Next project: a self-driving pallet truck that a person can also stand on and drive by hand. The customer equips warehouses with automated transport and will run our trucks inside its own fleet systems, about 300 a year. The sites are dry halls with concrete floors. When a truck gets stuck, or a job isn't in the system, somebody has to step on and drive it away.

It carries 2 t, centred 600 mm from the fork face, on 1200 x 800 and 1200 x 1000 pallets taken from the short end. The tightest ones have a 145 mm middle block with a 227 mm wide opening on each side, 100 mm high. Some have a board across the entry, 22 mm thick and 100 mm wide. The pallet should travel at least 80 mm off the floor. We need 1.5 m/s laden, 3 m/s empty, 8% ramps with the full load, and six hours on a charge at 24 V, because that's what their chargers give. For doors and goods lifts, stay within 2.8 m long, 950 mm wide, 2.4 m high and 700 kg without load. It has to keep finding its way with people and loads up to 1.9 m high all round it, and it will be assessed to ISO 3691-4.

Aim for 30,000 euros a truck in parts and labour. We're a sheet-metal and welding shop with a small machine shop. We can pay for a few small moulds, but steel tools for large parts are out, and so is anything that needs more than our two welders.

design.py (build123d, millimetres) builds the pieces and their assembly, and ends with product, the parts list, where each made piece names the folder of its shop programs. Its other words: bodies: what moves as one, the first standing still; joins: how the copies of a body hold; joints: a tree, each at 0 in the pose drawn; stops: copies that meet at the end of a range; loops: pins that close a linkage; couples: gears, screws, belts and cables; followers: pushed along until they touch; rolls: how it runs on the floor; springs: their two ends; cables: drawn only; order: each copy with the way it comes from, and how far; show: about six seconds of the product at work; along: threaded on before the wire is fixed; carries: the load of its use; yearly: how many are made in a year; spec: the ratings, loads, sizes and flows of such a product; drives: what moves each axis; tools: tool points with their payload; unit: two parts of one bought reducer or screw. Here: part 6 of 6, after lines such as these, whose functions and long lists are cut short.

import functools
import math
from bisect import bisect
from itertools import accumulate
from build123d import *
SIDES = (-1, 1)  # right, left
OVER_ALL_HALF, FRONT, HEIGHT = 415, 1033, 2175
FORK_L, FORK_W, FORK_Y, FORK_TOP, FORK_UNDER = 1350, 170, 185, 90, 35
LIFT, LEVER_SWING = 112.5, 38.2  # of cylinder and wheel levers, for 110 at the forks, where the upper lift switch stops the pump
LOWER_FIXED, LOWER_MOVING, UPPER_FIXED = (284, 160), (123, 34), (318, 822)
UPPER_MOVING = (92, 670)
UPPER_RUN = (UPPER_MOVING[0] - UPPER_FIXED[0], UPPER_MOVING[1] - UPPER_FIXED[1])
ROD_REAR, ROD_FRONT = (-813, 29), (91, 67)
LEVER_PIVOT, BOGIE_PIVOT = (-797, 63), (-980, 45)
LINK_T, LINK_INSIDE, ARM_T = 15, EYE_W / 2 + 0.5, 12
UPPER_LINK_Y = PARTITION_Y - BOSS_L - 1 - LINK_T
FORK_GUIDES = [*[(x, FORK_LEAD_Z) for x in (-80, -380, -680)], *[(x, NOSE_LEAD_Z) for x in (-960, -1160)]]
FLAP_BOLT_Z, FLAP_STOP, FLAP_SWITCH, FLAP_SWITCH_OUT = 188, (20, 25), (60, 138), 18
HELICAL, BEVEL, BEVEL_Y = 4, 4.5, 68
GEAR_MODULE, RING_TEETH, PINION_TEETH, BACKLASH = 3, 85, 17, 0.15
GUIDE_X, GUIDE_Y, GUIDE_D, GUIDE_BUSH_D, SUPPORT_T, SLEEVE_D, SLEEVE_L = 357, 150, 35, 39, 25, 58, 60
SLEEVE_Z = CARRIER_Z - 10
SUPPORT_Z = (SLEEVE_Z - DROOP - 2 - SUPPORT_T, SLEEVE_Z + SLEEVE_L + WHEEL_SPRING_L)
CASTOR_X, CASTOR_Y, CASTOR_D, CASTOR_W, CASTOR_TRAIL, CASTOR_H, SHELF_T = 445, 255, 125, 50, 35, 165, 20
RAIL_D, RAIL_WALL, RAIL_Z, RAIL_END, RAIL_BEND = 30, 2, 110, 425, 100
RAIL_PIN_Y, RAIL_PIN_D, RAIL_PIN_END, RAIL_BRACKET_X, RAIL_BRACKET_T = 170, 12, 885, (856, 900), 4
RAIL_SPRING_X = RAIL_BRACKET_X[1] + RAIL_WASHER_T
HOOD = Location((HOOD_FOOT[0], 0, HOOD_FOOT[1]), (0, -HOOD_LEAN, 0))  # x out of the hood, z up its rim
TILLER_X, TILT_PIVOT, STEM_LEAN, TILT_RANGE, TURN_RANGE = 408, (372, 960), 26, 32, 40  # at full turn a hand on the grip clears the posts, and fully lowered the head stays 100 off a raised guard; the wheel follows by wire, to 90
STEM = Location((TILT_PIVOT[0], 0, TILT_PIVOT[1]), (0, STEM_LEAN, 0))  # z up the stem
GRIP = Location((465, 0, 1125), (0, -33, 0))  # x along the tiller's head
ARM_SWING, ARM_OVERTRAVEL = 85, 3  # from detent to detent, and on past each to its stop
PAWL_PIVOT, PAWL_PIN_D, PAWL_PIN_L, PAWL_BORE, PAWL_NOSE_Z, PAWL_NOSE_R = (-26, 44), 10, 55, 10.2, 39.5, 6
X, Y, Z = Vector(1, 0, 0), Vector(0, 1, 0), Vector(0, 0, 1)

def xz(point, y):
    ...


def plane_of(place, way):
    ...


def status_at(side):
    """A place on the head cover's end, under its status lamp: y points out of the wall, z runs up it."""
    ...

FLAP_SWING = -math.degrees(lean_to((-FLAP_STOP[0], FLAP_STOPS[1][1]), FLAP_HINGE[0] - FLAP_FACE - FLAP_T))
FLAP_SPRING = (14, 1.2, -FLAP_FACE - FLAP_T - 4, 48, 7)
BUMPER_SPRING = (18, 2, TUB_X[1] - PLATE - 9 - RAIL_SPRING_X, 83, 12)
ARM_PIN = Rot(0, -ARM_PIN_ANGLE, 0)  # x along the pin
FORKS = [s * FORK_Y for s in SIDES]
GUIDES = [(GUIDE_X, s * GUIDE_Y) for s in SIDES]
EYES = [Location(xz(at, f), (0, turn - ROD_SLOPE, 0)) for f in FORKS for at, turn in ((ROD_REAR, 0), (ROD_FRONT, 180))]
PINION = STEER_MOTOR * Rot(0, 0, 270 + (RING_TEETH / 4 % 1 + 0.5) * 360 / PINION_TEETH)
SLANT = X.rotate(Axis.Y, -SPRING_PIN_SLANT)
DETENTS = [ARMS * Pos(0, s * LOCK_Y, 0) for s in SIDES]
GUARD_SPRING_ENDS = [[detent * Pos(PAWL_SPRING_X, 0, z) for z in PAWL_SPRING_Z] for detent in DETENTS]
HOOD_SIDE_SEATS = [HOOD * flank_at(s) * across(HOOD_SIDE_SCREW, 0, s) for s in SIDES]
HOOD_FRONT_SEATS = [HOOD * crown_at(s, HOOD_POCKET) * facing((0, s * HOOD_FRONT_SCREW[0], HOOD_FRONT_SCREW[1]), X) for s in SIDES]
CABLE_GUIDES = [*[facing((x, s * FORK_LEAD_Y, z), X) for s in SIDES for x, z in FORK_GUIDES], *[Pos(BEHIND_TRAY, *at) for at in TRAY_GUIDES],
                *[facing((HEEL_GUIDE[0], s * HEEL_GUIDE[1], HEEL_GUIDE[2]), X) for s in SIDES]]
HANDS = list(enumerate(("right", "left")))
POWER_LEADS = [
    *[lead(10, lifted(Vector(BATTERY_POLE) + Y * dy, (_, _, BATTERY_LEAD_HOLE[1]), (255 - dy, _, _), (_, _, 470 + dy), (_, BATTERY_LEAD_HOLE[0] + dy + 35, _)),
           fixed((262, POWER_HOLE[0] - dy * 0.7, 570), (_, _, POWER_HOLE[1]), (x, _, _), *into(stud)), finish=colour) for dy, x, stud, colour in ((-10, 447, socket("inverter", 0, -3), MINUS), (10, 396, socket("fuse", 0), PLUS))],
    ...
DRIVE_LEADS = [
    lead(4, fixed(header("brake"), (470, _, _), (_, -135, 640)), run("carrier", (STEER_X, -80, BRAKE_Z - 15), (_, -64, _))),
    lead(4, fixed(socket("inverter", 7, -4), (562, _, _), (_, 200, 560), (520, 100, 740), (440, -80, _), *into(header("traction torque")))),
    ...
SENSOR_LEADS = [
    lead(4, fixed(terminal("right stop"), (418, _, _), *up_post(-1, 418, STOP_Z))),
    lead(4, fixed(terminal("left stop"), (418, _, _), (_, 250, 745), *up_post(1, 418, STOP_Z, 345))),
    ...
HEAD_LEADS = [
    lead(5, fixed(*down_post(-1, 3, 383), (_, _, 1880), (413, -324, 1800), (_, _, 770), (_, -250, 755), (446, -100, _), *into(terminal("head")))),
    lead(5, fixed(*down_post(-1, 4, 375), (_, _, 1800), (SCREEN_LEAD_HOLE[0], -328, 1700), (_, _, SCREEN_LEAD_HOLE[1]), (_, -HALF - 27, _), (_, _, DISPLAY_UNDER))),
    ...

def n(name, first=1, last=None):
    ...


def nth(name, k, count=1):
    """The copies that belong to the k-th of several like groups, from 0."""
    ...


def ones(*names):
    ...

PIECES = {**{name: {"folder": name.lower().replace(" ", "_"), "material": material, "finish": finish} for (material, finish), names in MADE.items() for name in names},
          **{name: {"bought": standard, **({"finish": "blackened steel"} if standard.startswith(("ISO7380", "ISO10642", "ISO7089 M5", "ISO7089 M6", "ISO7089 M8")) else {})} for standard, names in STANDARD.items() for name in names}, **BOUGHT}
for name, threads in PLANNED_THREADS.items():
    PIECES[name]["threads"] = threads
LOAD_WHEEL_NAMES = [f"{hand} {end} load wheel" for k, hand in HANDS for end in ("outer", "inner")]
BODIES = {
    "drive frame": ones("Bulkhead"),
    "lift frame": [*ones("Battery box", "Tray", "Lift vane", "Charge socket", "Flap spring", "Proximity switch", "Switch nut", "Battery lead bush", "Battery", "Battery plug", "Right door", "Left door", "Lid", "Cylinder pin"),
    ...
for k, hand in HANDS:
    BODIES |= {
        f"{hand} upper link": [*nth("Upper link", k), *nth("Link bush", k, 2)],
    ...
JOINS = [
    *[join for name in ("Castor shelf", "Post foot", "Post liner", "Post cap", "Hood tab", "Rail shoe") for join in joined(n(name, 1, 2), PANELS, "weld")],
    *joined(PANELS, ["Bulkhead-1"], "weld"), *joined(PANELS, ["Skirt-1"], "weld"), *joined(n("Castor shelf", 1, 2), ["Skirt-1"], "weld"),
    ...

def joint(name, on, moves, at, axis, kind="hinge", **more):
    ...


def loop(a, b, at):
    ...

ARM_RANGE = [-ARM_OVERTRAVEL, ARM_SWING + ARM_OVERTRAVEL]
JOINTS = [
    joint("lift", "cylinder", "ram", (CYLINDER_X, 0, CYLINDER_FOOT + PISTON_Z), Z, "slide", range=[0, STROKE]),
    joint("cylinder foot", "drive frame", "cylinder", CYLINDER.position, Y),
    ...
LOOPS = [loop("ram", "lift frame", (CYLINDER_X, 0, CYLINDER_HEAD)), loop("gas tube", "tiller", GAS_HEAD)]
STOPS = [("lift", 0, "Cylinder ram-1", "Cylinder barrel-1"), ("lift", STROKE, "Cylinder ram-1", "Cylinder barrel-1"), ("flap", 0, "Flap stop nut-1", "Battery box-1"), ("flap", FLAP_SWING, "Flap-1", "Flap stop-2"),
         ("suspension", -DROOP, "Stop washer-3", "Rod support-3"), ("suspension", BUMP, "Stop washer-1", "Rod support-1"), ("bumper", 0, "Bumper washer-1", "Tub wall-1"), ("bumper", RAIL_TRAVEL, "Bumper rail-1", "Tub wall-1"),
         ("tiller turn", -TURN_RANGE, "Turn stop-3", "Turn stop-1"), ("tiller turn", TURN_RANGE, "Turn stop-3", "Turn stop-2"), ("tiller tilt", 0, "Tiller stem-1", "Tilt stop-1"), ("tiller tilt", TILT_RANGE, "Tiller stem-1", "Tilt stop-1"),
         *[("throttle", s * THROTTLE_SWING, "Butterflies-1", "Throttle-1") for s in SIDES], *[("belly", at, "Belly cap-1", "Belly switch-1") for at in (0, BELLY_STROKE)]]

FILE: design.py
for (k, hand), s, f in zip(HANDS, SIDES, FORKS):
    link_y = s * (UPPER_LINK_Y + LINK_T / 2)
    JOINTS += [
        joint(f"{hand} upper link", "drive frame", f"{hand} upper link", xz(UPPER_FIXED, link_y), Y),
        joint(f"{hand} rod", "lower link", f"{hand} rod", xz(ROD_FRONT, f), Y),
        joint(f"{hand} lever", "lift frame", f"{hand} lever", xz(LEVER_PIVOT, f), Y),
        joint(f"{hand} bogie", f"{hand} lever", f"{hand} bogie", xz(BOGIE_PIVOT, f), Y, holds_by="load"),
        joint(f"{hand} castor", "drive frame", f"{hand} castor", (CASTOR_X, s * CASTOR_Y, CASTOR_H - 15), Z),
        joint(f"{hand} castor wheel", f"{hand} castor", f"{hand} castor wheel", (CASTOR_X + CASTOR_TRAIL, s * CASTOR_Y, CASTOR_D / 2), Y),
        joint(f"{hand} guard", "drive frame", f"{hand} guard", DETENTS[k].position, Y, range=ARM_RANGE, holds_by=[f"Lock pawl-{k + 1}", f"Lock lug-{k + 1}"]),
        joint(f"{hand} pawl", "drive frame", f"{hand} pawl", DETENTS[k].position + xz(PAWL_PIVOT, 0), -Y, range=[0, 12]),
    ]
    LOOPS += [loop(f"{hand} upper link", "lift frame", xz(UPPER_MOVING, link_y)), loop(f"{hand} rod", f"{hand} lever", xz(ROD_REAR, f))]
    STOPS += [(f"{hand} guard", angle, f"Lock lug-{k + 1}", "Console-1") for angle in ARM_RANGE]


def put(copies, way=None, travel=60):
    copies = [copies] if isinstance(copies, str) else copies
    return {"put": copies} if way is None else {"put": copies, "from": list(way), "travel": travel}


def via(copies, *moves):
    return {"put": [copies] if isinstance(copies, str) else copies, "path": [list(move) for move in moves]}


def group(name, *steps):
    return {"group": name, "steps": list(steps)}


def sides(name, travel, first=1, count=1, way=1):
    """The right copies from the right, the left ones from the left; way = -1: from the middle."""
    return [put(n(name, first + k * count, first + (k + 1) * count - 1), s * way * Y, travel) for k, s in enumerate(SIDES)]


def washered(name, first, last, way, travel):
    return [put(n(f"{name} {part}", first, last), way, travel) for part in ("washer", "screw")]


def along(place, way):
    return plane_of(place, way)[1]


def load_wheel(k):
    rings = lambda j: [f"Wheel bearing inner-{2 * k + j + 1}", f"Wheel bearing outer-{2 * k + j + 1}"]
    return group(f"load wheel {k + 1}", put(nth("Wheel hub", k) + nth("Load tyre", k)), put(rings(0), -Y, 20), put(rings(1), Y, 20))


def fork_linkage(k):
    """One fork's lever with its bogie, and its rod."""
    two, rod = 2 * k + 1, along(EYES[2 * k], X)
    return [
        load_wheel(2 * k), load_wheel(2 * k + 1),
        *[group(f"bogie side {two + j}", put(n("Bogie plate", two + j)), put(n("Trunnion", two + j), s * Y, 20)) for j, s in enumerate(SIDES)],
        group(f"lever {k + 1}", put(nth("Pivot tube", k)), put(nth("Lever lug", k, 2), (-0.4, 0, -0.915), 40), *sides("Lever arm", 30, two), *sides("Long bush", 30, two), *sides("Arm bush", 20, two),
              *sides("Long bush", 45, 10 + two), *[via(f"@bogie side {two + j}", -s * 15 * Y, -80 * Z) for j, s in enumerate(SIDES)],
              put([f"@load wheel {two}", f"@load wheel {two + 1}"], -Z, 100), put(nth("Axle shim", k, 4), -Z), put(nth("Axle", k, 2), Y, 110), put(nth("Axle pin", k, 4), -Z, 70)),
        group(f"rod {k + 1}", put(nth("Pull rod", k)), put(nth("Rear jam nut", k), -rod, 50), put(nth("Front jam nut", k), rod, 50), put(nth("Rear eye", k), -rod, 40), put(nth("Front eye", k), rod, 40)),
    ]


GRIP_UP, HOOD_OUT = along(GRIP, Z), along(HOOD, X)
ORDER = [
    # The bulkhead is welded up, reamed, tapped and milled as a flat weldment, before sides, skirt and console close round it
    group("bulkhead", put("Bulkhead-1"), put(n("Cylinder lug", 1, 2), -X), put("Pivot boss-12", -Y, 30), put("Switch bracket-1", -X, 20), put(n("Rocker lug", 1, 2), -X, 80), *sides("Pivot boss", 30, 8, way=-1)),
    group("drive frame", put("@bulkhead"), put(n("Link lug", 1, 2), Z, 120),
          *[via(f"Pivot boss-{10 + k}", -s * 2 * Y, 90 * Z) for k, s in enumerate(SIDES)], put("Console-1", X), put(n("Guard plate", 1, 4), Z, 30), *sides("Console cheek", 30), *sides("Hood stay", 30),
          put(n("Post foot", 1, 2), Z, 20), put("Right side-1", -Y, 120), put("Left side-1", Y, 120), *[via(f"Castor shelf-{k + 1}", -s * 80 * Y, -200 * Z) for k, s in enumerate(SIDES)], put("Skirt-1", X),
          *sides("Post cap", 70, way=-1), *sides("Post liner", 30, way=-1), put(n("Hood tab", 1, 2), HOOD_OUT, 30), *sides("Rail shoe", 30), put(n("Turn stop", 1, 2), Z, 30)),

    put("@drive frame"), put(n("Rail dowel", 1, 2), X), put([*n("Lead bush", 1, 3), "Power lead bush-1"], -X, 20),
    put("Hose elbow-1", -X, 40), put("Elbow nut-1", X, 30), put(n("Proximity switch", 2, 3), Y, 30), put(n("Switch nut", 2, 3), Y, 30), put(n("Switch nut", 8, 9), -Y, 20),
    *[put(f"Guard bush-{2 * k + j}", s * Y, 70) for k, s in enumerate(SIDES) for j in (1, 2)],

    group("panel", put("Panel-1"), put(ones("Traction inverter", "Main contactor", "Main fuse", "Converter", "Steering drive", "Safety controller"), X, 30), put(n("Unit screw", 1, 18), X, 20),
          put(n("Board spacer", 1, 4), X, 20), put("Relay board-1", X, 20), put(n("Board screw", 1, 4), X, 15)),
    put("@panel", X, 300), put(n("Panel screw", 1, 5), X, 25),

    group("carrier", put("Carrier-1"), put(n("Guide sleeve", 1, 2), Z, 40)),
    *[group(f"rod support {k + 1}", put(nth("Rod support", k)), put(nth("Guide bush", k), Z, 40)) for k in range(4)],
    # The springs go on free, over the rods, and the upper washers' screws compress them; the supports are bolted on last, as the rods align them
    group("suspension", put("@carrier"), put(n("Guide rod", 1, 2), Z, 130), put(n("Sleeve pin", 1, 2), X, 70), put(["@rod support 1", "@rod support 2"], -Z), put(n("Stop washer", 1, 2), -Z, 30), put(n("Stop washer screw", 1, 2), -Z, 40),
          put(n("Wheel spring", 1, 2), Z, 230), put(["@rod support 3", "@rod support 4"], Z), put(n("Stop washer", 3, 4), Z, 30), put(n("Stop washer screw", 3, 4), Z, 40)),
    via("@suspension", 200 * X, 30 * Z, 150 * X), put(n("Support screw", 1, 8), -X, 30),
    group("wheel unit", put(ones("Gearbox housing", "Gearbox input", "Gearbox bevel shaft", "Gearbox output")), put(ones("Drive rim", "Drive tyre"), -Y, 90), put(n("Wheel bolt", 1, 5), -Y, 60), put("Ring gear-1", Z, 35),
          put(ones("Slewing ring inner", "Slewing ring outer"), Z, 20), put(n("Ring gear screw", 1, 8), Z, 60)),
    put("@wheel unit", -Z, 330), put(n("Slewing ring screw", 1, 8), Z, 50),
    via(ones("Pressure cylinder", "Pressure plunger"), 15 * Z, 300 * X), put(n("Pressure cylinder screw", 1, 4), X, 55),
    group("steering motor", put(ones("Steering motor", "Steering shaft")), put("Key-1", along(PINION, X), 15), put("Steering pinion-1", -Z, 30), put("Pinion washer-1", -Z, 10), put("Pinion screw-1", -Z, 25)),
    via("@steering motor", 90 * Z, 220 * X), put(n("Steering motor screw", 1, 4), Z, 30),
    via(ones("Traction stator", "Traction rotor"), 100 * Z, 260 * X), put(n("Motor screw", 1, 4), Z, 245),
    put("Brake-1", Z, 70), put(n("Brake screw", 1, 3), Z, 65), put("Encoder-1", Z, 25), put(n("Encoder screw", 1, 2), Z, 15),
    *[step for k, hand in HANDS for step in (
        group(f"{hand} castor", put(nth("Castor plate", k) + nth("Castor fork", k)), put(nth("Castor wheel", k), -Z, 100), put(nth("Castor axle", k), -Y, 85), put(nth("Castor nut", k), Y, 25)), put(f"@{hand} castor", -Z, 170))],
    put(n("Castor screw", 1, 2) + n("Castor screw", 5, 6), -Z, 160), via(n("Castor screw", 3, 4) + n("Castor screw", 7, 8), -30 * Z, 30 * X, -130 * Z),
    group("power pack", put("Pump block-1"), put("Pump tank-1", -Z, 30), put(n("Pump screw", 1, 4), -Z, 25), put("Pump motor-1", Z, 30), put(n("Pump screw", 5, 8), Z, 25)),
    via("@power pack", 12 * Y, 300 * X), put("Voice module-1", -Y, 30), *sides("Side screw", 30, count=2), *sides("Ultrasonic sensor", 45, count=2),

    *fork_linkage(0), *fork_linkage(1),
    group("lower link", put("Cross shaft-1"), put("Link plate-2", -Y, 100), put("Link plate-3", Y, 100), put("Link plate-1", -Y, 50), put("Link plate-4", Y, 50), *sides("Pivot tube", 130, 3),
          *sides("Long bush", 30, 5), *sides("Long bush", 30, 7), *sides("Long bush", 30, 9), *sides("Long bush", 30, 15), *sides("Long bush", 30, 17)),
    group("linkage", put("@lower link"), put(["@rod 1", "@rod 2"], -X), put("Rod pin-2", -Y, 100), put("Rod pin-4", Y, 100), put(["@lever 1", "@lever 2"], (-1, 0, 0.3), 80), put("Rod pin-1", -Y, 115), put("Rod pin-3", Y, 115),
          put(n("Spring pin", 13) + n("Spring pin", 15), -along(EYES[0], Z), 40), put(n("Spring pin", 14) + n("Spring pin", 16), along(EYES[0], Z), 40),
          *[step for first in (1, 3) for step in (*sides("Grease nipple", 25, first), *sides("Angled nipple", 20, first))]),
    # The ram's ribs are welded to the tray and reamed in line before the tray goes into the battery box
    group("tray", put("Tray-1"), put(n("Ram rib", 1, 2), X, 80), put("Pivot boss-7", -Y, 30), put("Lift vane-1", X, 60)),
    group("lift frame", put("Battery box-1"), put(n("Fork", 1, 2), -Z, 90), put(n("Fork nose", 1, 2), -X), put(n("Tip plate", 1, 2), -X, 20),
          *[via(n(name, 1 + j) + n(name, 3 + j), -s * inward * Y, -80 * Z) for name, inward in (("Pivot boss", 10), ("Wheel cheek", 25)) for j, s in enumerate(SIDES)],
          put(n("Heel web", 1, 4), X, 280), *sides("Cable guide", 20, len(CABLE_GUIDES) - 1), put("@tray", X, 280), put(n("Partition", 1, 2), Z, 720), *sides("Door rail", 50), *sides("Pivot boss", 30, 5, way=-1), put(n("Flap stop", 1, 3), -X, 30),
          put(n("Cable guide", 1, 2 * len(FORK_GUIDES)), -Z, 70), put(n("Cable guide", 2 * len(FORK_GUIDES) + 1, len(CABLE_GUIDES) - 2), X, 20)),
    group("flap", put("Flap-1"), put("Flap rod-1", X, 20), *sides("Flap bearing", 30), put("Flap bolt-1", -X, 70), put("Flap nut-1", X, 70)),
    *[group(f"{hand} upper link", put(nth("Upper link", k)), put(nth("Link bush", k, 2), Y, 20)) for k, hand in HANDS],
    *[group(f"{hand} skid", put(nth("Skid block", k)), put(nth("Entry skid", k), -s * Y, 20), put(nth("Skid bolt", k, 2), -s * Y, 40)) for (k, hand), s in zip(HANDS, SIDES)],
    group("load end", put("@lift frame"), put("@linkage", -Z, 200), *sides("Fork pin", 180), *sides("Fork pin", 180, 3), put(n("Spring pin", 1, 4), -SLANT, 200),
          *sides("Flush nipple", 20), *sides("Flush nipple", 20, 3), put(["@right skid", "@left skid"], -Z), put(n("Skid screw", 1, 4), Z, 25), put(n("Battery dowel", 1, 2), Z, 30),
          put(n("Tip edge", 1, 2), -X, 20), put(n("Tip edge screw", 1, 4), X, 25), put(n("Tip camera", 1, 2), X, 20), put(n("Tip camera screw", 1, 4), -X, 20),
          put("Proximity switch-1", -X, 55), put("Switch nut-1", X, 25), put("Battery lead bush-1", -X, 20), put("Flap spring-1", -X, 40), put("@flap", -X, 70), *washered("Flap bearing", 1, 4, -X, 30), put("Flap stop nut-1", X, 25)),
    put(ones("Cylinder barrel", "Cylinder ram"), -X, 80), put("Cylinder pin-2", -Y, 115), put("Spring pin-12", Z, 40),
    put("@load end", -X, 150), *sides("Rocker pin", 160), put(n("Spring pin", 8, 9), -Z, 50), via("Cylinder pin-1", -110 * Y, 220 * Z), put("Spring pin-7", Z, 220),
    put(["@right upper link", "@left upper link"], Vector(-UPPER_RUN[0], 0, -UPPER_RUN[1]).normalized(), 300), *sides("Link pin", 50, way=-1), *sides("Link pin", 43, 3, way=-1), put(n("Spring pin", 5, 6), Z, 230), put(n("Spring pin", 10, 11), X, 150),

    group("yoke", put("Tiller disc-1"), put("Tiller spindle-1", -Z, 20), put(n("Tiller cheek", 1, 2), Z, 20), put(n("Tilt stop", 1, 2), Z, 110), put("Turn stop-3", -Z, 25)),
    group("stem", put("Tiller stem-1"), *sides("Handle", 20), put("Stem bush-1", Y), put(ones("Gas spring tube", "Gas spring rod"), along(STEM, X), 70), put("Gas head pin-1", Y)),
    group("tiller lid", put("Tiller lid-1"), put(n("Lift button", 1, 3), GRIP_UP, 30), put(n("Lift button nut", 1, 3), -GRIP_UP, 60)),
    group("tiller head", put("Tiller head-1"), put("Key switch-1", -GRIP_UP, 30), put("Key switch nut-1", GRIP_UP, 80)),
    group("tiller housing", put("Tiller housing-1"), put(["Tiller bearing inner-2", "Tiller bearing outer-2"], -Z, 20), put("Bearing spacer-1", Z, 50), put(ones("Tiller bearing inner", "Tiller bearing outer"), Z, 20)),
    group("tiller", put("@yoke"), put("@stem", Z, 110), put(ones("Tilt pin", "Gas foot pin", "Tilt switch"), Y, 80), put("Tilt switch nut-1", Y, 25), via("Tiller cowl-1", 110 * Z, -200 * X), put(n("Tiller cowl screw", 1, 2), Z, 60),
          put("@tiller head", -GRIP_UP, 70), put(ones("Throttle", "Butterflies"), GRIP_UP, 70), put(ones("Belly switch", "Belly cap"), GRIP_UP, 70), put("@tiller lid", GRIP_UP, 70), put(n("Pod screw", 1, 4), -GRIP_UP, 110)),
    put("@tiller housing", Z, 70), put(n("Housing screw", 1, 4), Z, 25), put(n("Proximity switch", 6, 7), -Z, 30), put(n("Switch nut", 6, 7), -Z, 50), put("Deck-1", Z, 150), put(n("Deck screw", 1, 4), Z, 20),
    *[group(f"{hand} guard", put(f"{hand.title()} arm-1"), put(nth("Arm stub", k), -s * Y), put(nth("Guard pad", k), X, 330), put(nth("Pad spacer", k, 2), Y, 55),
            *washered("Pad", 4 * k + 1, 4 * k + 2, -s * Y, 25), *washered("Pad", 4 * k + 3, 4 * k + 4, s * Y, 25)) for (k, hand), s in zip(HANDS, SIDES)],
    put(n("Lock lug", 1, 2), Z, 90), put("@right guard", -Y, 80), put("@left guard", Y, 80), put(n("Arm pin", 1, 2), along(ARM_PIN, X), 75),
    *[group(f"{hand} pawl", put(nth("Lock pawl", k)), put(nth("Guard spring", k), -Z, 20), put(nth("Spring seat", k), -Z, 25)) for k, hand in HANDS],
    put(["@right pawl", "@left pawl"], Z, 90), *sides("Lock dowel", 65), *[via(copy, -80 * Z, 250 * X) for copy in n("Spring screw", 1, 2)],
    put("@tiller", Z, 130), put("Spindle nut-1", -Z, 50), put(ones("Angle sensor", "Angle sensor rotor"), -Z, 50), put(n("Angle sensor screw", 1, 2), -Z, 70), via("Sensor set screw-1", 30 * X, -30 * Z, 250 * X),
    put("Hood-1", HOOD_OUT, 150), *[step for name, seats in (("Hood side", HOOD_SIDE_SEATS), ("Hood front", HOOD_FRONT_SEATS)) for k, seat in enumerate(seats, 1) for step in washered(name, k, k, along(seat, Z), 20)],
    put("Guard cowl-1", X, 130), *sides("Guard cowl washer", 20), *sides("Guard cowl screw", 20),

    group("laser guard", put("Laser guard-1"), put("Guard rim-1", X, 360), put("Low laser-1", Z, 30), put(n("Low laser screw", 1, 4), -Z, 20)),
    put("@laser guard", X), put(n("Laser guard screw", 1, 3), X, 25),
    group("bumper", put("Bumper rail-1"), put(n("Bumper pin", 1, 2), -X, 30), put(n("Rail bush", 1, 2), -X, 30)),
    *[group(f"{hand} bumper bracket", put(nth("Bumper bracket", k)), put(n("Proximity switch", 4 + k), X, 20), put(n("Switch nut", 4 + k), X, 40)) for k, hand in HANDS],
    group("tub", put("Tub floor-1"), put("Tub wall-1", X, 400), put("@bumper", X, 140), put(n("Bumper washer", 1, 2), -X, 100), put(n("Bumper cross pin", 1, 2), Y, 30), put(n("Bumper washer", 3, 4), -X, 100),
          put(n("Bumper spring", 1, 2), -X, 90), put(n("Bumper washer", 5, 6), -X, 30), put(["@right bumper bracket", "@left bumper bracket"], -X, 30), *washered("Bumper bracket", 1, 4, -Z, 45),
          put(n("Bumper flag", 1, 2), -X, 30), put(n("Flag screw", 1, 2), -X, 20), put("Mat switch-1", Z, 90), put("Mat-1", Z, 90)),
    via("@tub", 26 * X, 30 * Z, 400 * X), put(n("Tub bolt", 1, 4), X, 25),

    *sides("Stop button", 50), put(n("Push button", 1, 2), -Y, 50), put(n("Button nut", 1) + n("Button nut", 3, 4), Y, 60), put("Button nut-2", -Y, 60),
    *sides("Light bar", 20), *sides("Light bar screw", 20, count=2), put("Blade aerial-1", -Y, 20),
    group("screen case", put("Screen case-1"), put("Screen apron-1", -Y, 20)),
    put("Screen lead bush-1", -Y, 20), put("@screen case", -Y, 20), put(n("Screen screw", 1, 4), -Y, 55), put(ones("Display", "Display glass"), -Y, 50), put(n("Display screw", 1, 2), -X, 15), put(n("Display screw", 3, 4), X, 15),
    group("riser", put("Laser riser-1"), put(ones("Navigation laser", "Front camera"), Z, 20), put(n("Laser screw", 1, 4) + n("Front camera screw", 1, 2), -Z, 20)),
    put("Head plate-1", Z, 30), put(n("Head plate screw", 1, 4), Z, 40), put("@riser", Z, 30), put(n("Riser screw", 1, 4), Z, 25),
    put(ones("Computer", "Network switch", "Spot lamp", "Rod aerial") + n("Cover post", 1, 4), Z, 30), put(n("Computer screw", 1, 8), Z, 20), put("Spot lamp screw-1", -Z, 40),
    put(["Depth camera-1", *n("Lamp bracket", 1, 2)], -Z, 30), put(n("Depth camera screw", 1, 2) + n("Lamp bracket screw", 1, 4), -Z, 20),
    *[put(nth("Line lamp", k) + nth("Line lamp lens", k), -Z, 40) for k, hand in HANDS], put(["Lamp screw-1", "Lamp screw-3"], -Y, 15), put(["Lamp screw-2", "Lamp screw-4"], Y, 15),
    group("head cover", put("Head cover-1"), *[put(nth("Status lamp", k), along(status_at(s), Y), 30) for k, s in enumerate(SIDES)]), put("@head cover", Z, 240), *washered("Head cover", 1, 4, Z, 20),
    put("Battery-1", Z, 720), *sides("Battery clamp", 110), *sides("Battery screw", 35, count=2), put("Battery plug-1", Z, 320), put("Charge socket-1", Y, 40), put(n("Charge socket screw", 1, 2), Y, 20),
    group("lid", put("Lid-1"), put(n("Lid magnet", 1, 3), -Z, 20)), put("@lid", Z, 50), put("Right door-1", -Y), put("Left door-1", Y), *sides("Door screw", 15, count=4), *sides("Grip trim", 15),
]

product = {
    "name": "Autonomous stand-on pallet truck, 2 t",
    "yearly": 300,
    "pieces": PIECES,
    "bodies": BODIES,
    "joins": JOINS,
    "joints": JOINTS,
    "loops": LOOPS,
    "stops": [{"joint": name, "at": at, "between": [a, b]} for name, at, a, b in STOPS],
    "couples": [
        {"follows": "steering pinion", "drive": "steering", "ratio": -RING_TEETH / PINION_TEETH, "between": ["Steering pinion-1", "Ring gear-1"]},
        {"follows": "bevel shaft", "drive": "traction", "ratio": BEVEL, "between": ["Gearbox bevel shaft-1", "Gearbox output-1"], "unit": True},
        {"follows": "rotor", "drive": "bevel shaft", "ratio": -HELICAL, "between": ["Gearbox input-1", "Gearbox bevel shaft-1"], "unit": True},
    ],
    "followers": [{"joint": "plunger", "between": ["Pressure plunger-1", "Carrier-1"], "toward": -1},
                  *[{"joint": f"{hand} pawl", "between": [f"Lock pawl-{k + 1}", f"Lock lug-{k + 1}"], "toward": -1} for k, hand in HANDS]],
    "springs": [
        *[{"copy": f"Wheel spring-{k + 1}", "from": ["carrier", [*at, SLEEVE_Z + SLEEVE_L]], "to": ["drive frame", [*at, SUPPORT_Z[1]]]} for k, at in enumerate(GUIDES)],
        *[{"copy": f"Bumper spring-{k + 1}", "from": ["drive frame", [RAIL_SPRING_X, s * RAIL_PIN_Y, RAIL_Z]], "to": ["bumper", [RAIL_SPRING_X + BUMPER_SPRING[2], s * RAIL_PIN_Y, RAIL_Z]]} for k, s in enumerate(SIDES)],
        {"copy": "Flap spring-1", "from": ["lift frame", [0, 0, FLAP_BOLT_Z]], "to": ["flap", [-FLAP_SPRING[2], 0, FLAP_BOLT_Z]]},
        *[{"copy": f"Guard spring-{k + 1}", "from": ["drive frame", list(seat.position)], "to": [f"{hand} pawl", list(pocket.position)]} for (k, hand), (seat, pocket) in zip(HANDS, GUARD_SPRING_ENDS)],
    ],
    "drives": [
        # 9.4 N m at 2240 rpm through 18:1; 4480 rpm gives 3 m/s. The lift's pressure sensor limits the laden truck to 1.5 m/s; with the low laser muted, to dock, it creeps at 0.1 m/s.
        # With or without power, the brake gives the empty truck (11 bar) 8 N m: 1.8 m/s2 with its rider, under the 2.36 that would tip it. With 2 t (95 bar) it gives 23 N m: 1.3 m/s2, within the wheel's grip.
        {"joint": "traction", "by": ones("Traction stator", "Traction rotor"), "rated": 155, "peak": 340, "speed": 1495, "brake": True, "with": "steering"},
        # 0.95 N m at 2500 rpm through 50:1 and 5:1
        {"joint": "steering", "by": ones("Steering motor", "Steering shaft"), "rated": 150, "peak": 300, "speed": 60},
        # bore 50 at 140 and 180 bar, 4.1 l/min from 1.5 cm3 at 2900 rpm; its brake is the check valve, which holds the load
        # Should the upper switch fail, the spill valve opens to the tank in the cylinder's last 2 mm, so that plunger and brake never get more than the load's own pressure.
        {"joint": "lift", "by": ones("Cylinder barrel", "Cylinder ram"), "rated": 27400, "peak": 35300, "speed": 35, "brake": True},
    ],
    "tools": [{"on": f"Fork-{k + 1}", "at": [-600, f, FORK_TOP], "payload_kg": 1000} for k, f in enumerate(FORKS)],
    "carries": [{"on": n("Fork", 1, 2), "newtons": 19620}, {"on": ["Mat-1"], "newtons": 1000}],
    "rolls": {"along": [1, 0, 0], "driven_by": "traction",
              "wheels": [["traction", "Drive tyre-1"], *[[name, f"Load tyre-{k + 1}"] for k, name in enumerate(LOAD_WHEEL_NAMES)], *[[f"{hand} castor wheel", f"Castor wheel-{k + 1}"] for k, hand in HANDS]]},
    # Rails. Battery, 24 V 150 Ah, fused at 250 A in its case: 350 A plug under the lid, 250 A fuse and main contactor to the inverter (35 mm2, both poles), which holds the sum to 350 A.
    #   Control, 24 V 12 A: the converter has its plus from the 15 A fuse and its minus from the battery's stud on the inverter (2.5 mm2 each).
    #     The key switch turns it on and off at its remote input; it feeds safety controller, relay board and head. With the key off, nothing runs.
    #   Key, 24 V 3 A: a core of the converter's plus cable leads from the 3 A fuse to the key switch, which feeds that remote input and the inverter's key input.
    #     From there the inverter supplies its logic and precharges its capacitors; the safety controller closes the main contactor only when it reports them charged.
    #   Charging, 100 A: the socket in the left door to the battery's own fused port (25 mm2, both poles); its pilot contact bars the drives.
    # Traction motor, 130 A and 300 A peak: inverter, three phases of 25 mm2; its encoder: the inverter's encoder input. Its brake (one coil, 1.3 A): the relay board, one cable; a microbore hose brings it the lift's pressure.
    # Steering motor with its encoder, 13 A and 30 A peak: steering drive, one hybrid cable; the drive hangs on the inverter's fused output.
    # Pump motor, 70 A: the inverter's fused output, 2 x 16 mm2, through its start contactor. That contactor and the lowering valve: MOSFETs of the relay board.
    # Stop buttons: both contacts of each go to the safety controller, which latches a stop until the reset button is pressed. Its two outputs hold the board's two force-guided relays,
    #   one in the plus and one in the return of main contactor, brake, both drives' torque inputs, pump and valve; it reads relays and contactor back before each start.
    # Safety controller's other inputs, one cable each: start and reset buttons, ultrasonic sensors, low laser, bumper, mat, guard, flap, upper and lower lift switches, lift pressure, tiller angle and tilt,
    #   fork-tip cameras with their contact edges; on its CAN: inverter, steering drive, battery, computer, voice module and tiller head (throttle, belly, lift and horn buttons).
    # Computer and network switch in the head: navigation laser, cameras, display, aerials and lamps.
    # A drawn cable may hold both poles and several signals; its plugs, lugs and the ties at each bush and guide are not drawn
    "cables": POWER_LEADS + DRIVE_LEADS + SENSOR_LEADS + HEAD_LEADS,
    "order": ORDER,
    "show": [
        {"move": {"traction": -400}, "seconds": 1.5},
        {"move": {"flap": FLAP_SWING, "lift": LIFT, "right bogie": LEVER_SWING, "left bogie": LEVER_SWING}, "seconds": 1.5},
        {"move": {"traction": 0}, "seconds": 1.5},
        {"move": {"steering": 90, "tiller turn": TURN_RANGE, "tiller tilt": 20, "throttle": 20}, "seconds": 1},
        {"move": {"steering": 0, "tiller turn": 0, "tiller tilt": 0, "throttle": 0}, "seconds": 1},
        {"move": {"right guard": ARM_SWING, "left guard": ARM_SWING}, "seconds": 0.8},
        {"move": {"flap": 0, "lift": 0, "right bogie": 0, "left bogie": 0, "right guard": 0, "left guard": 0}, "seconds": 1.2},
    ],
    "spec": {"grams": 625000, "size": [None, 2 * OVER_ALL_HALF, HEIGHT], "volts": 24, "run_hours": 6},
}
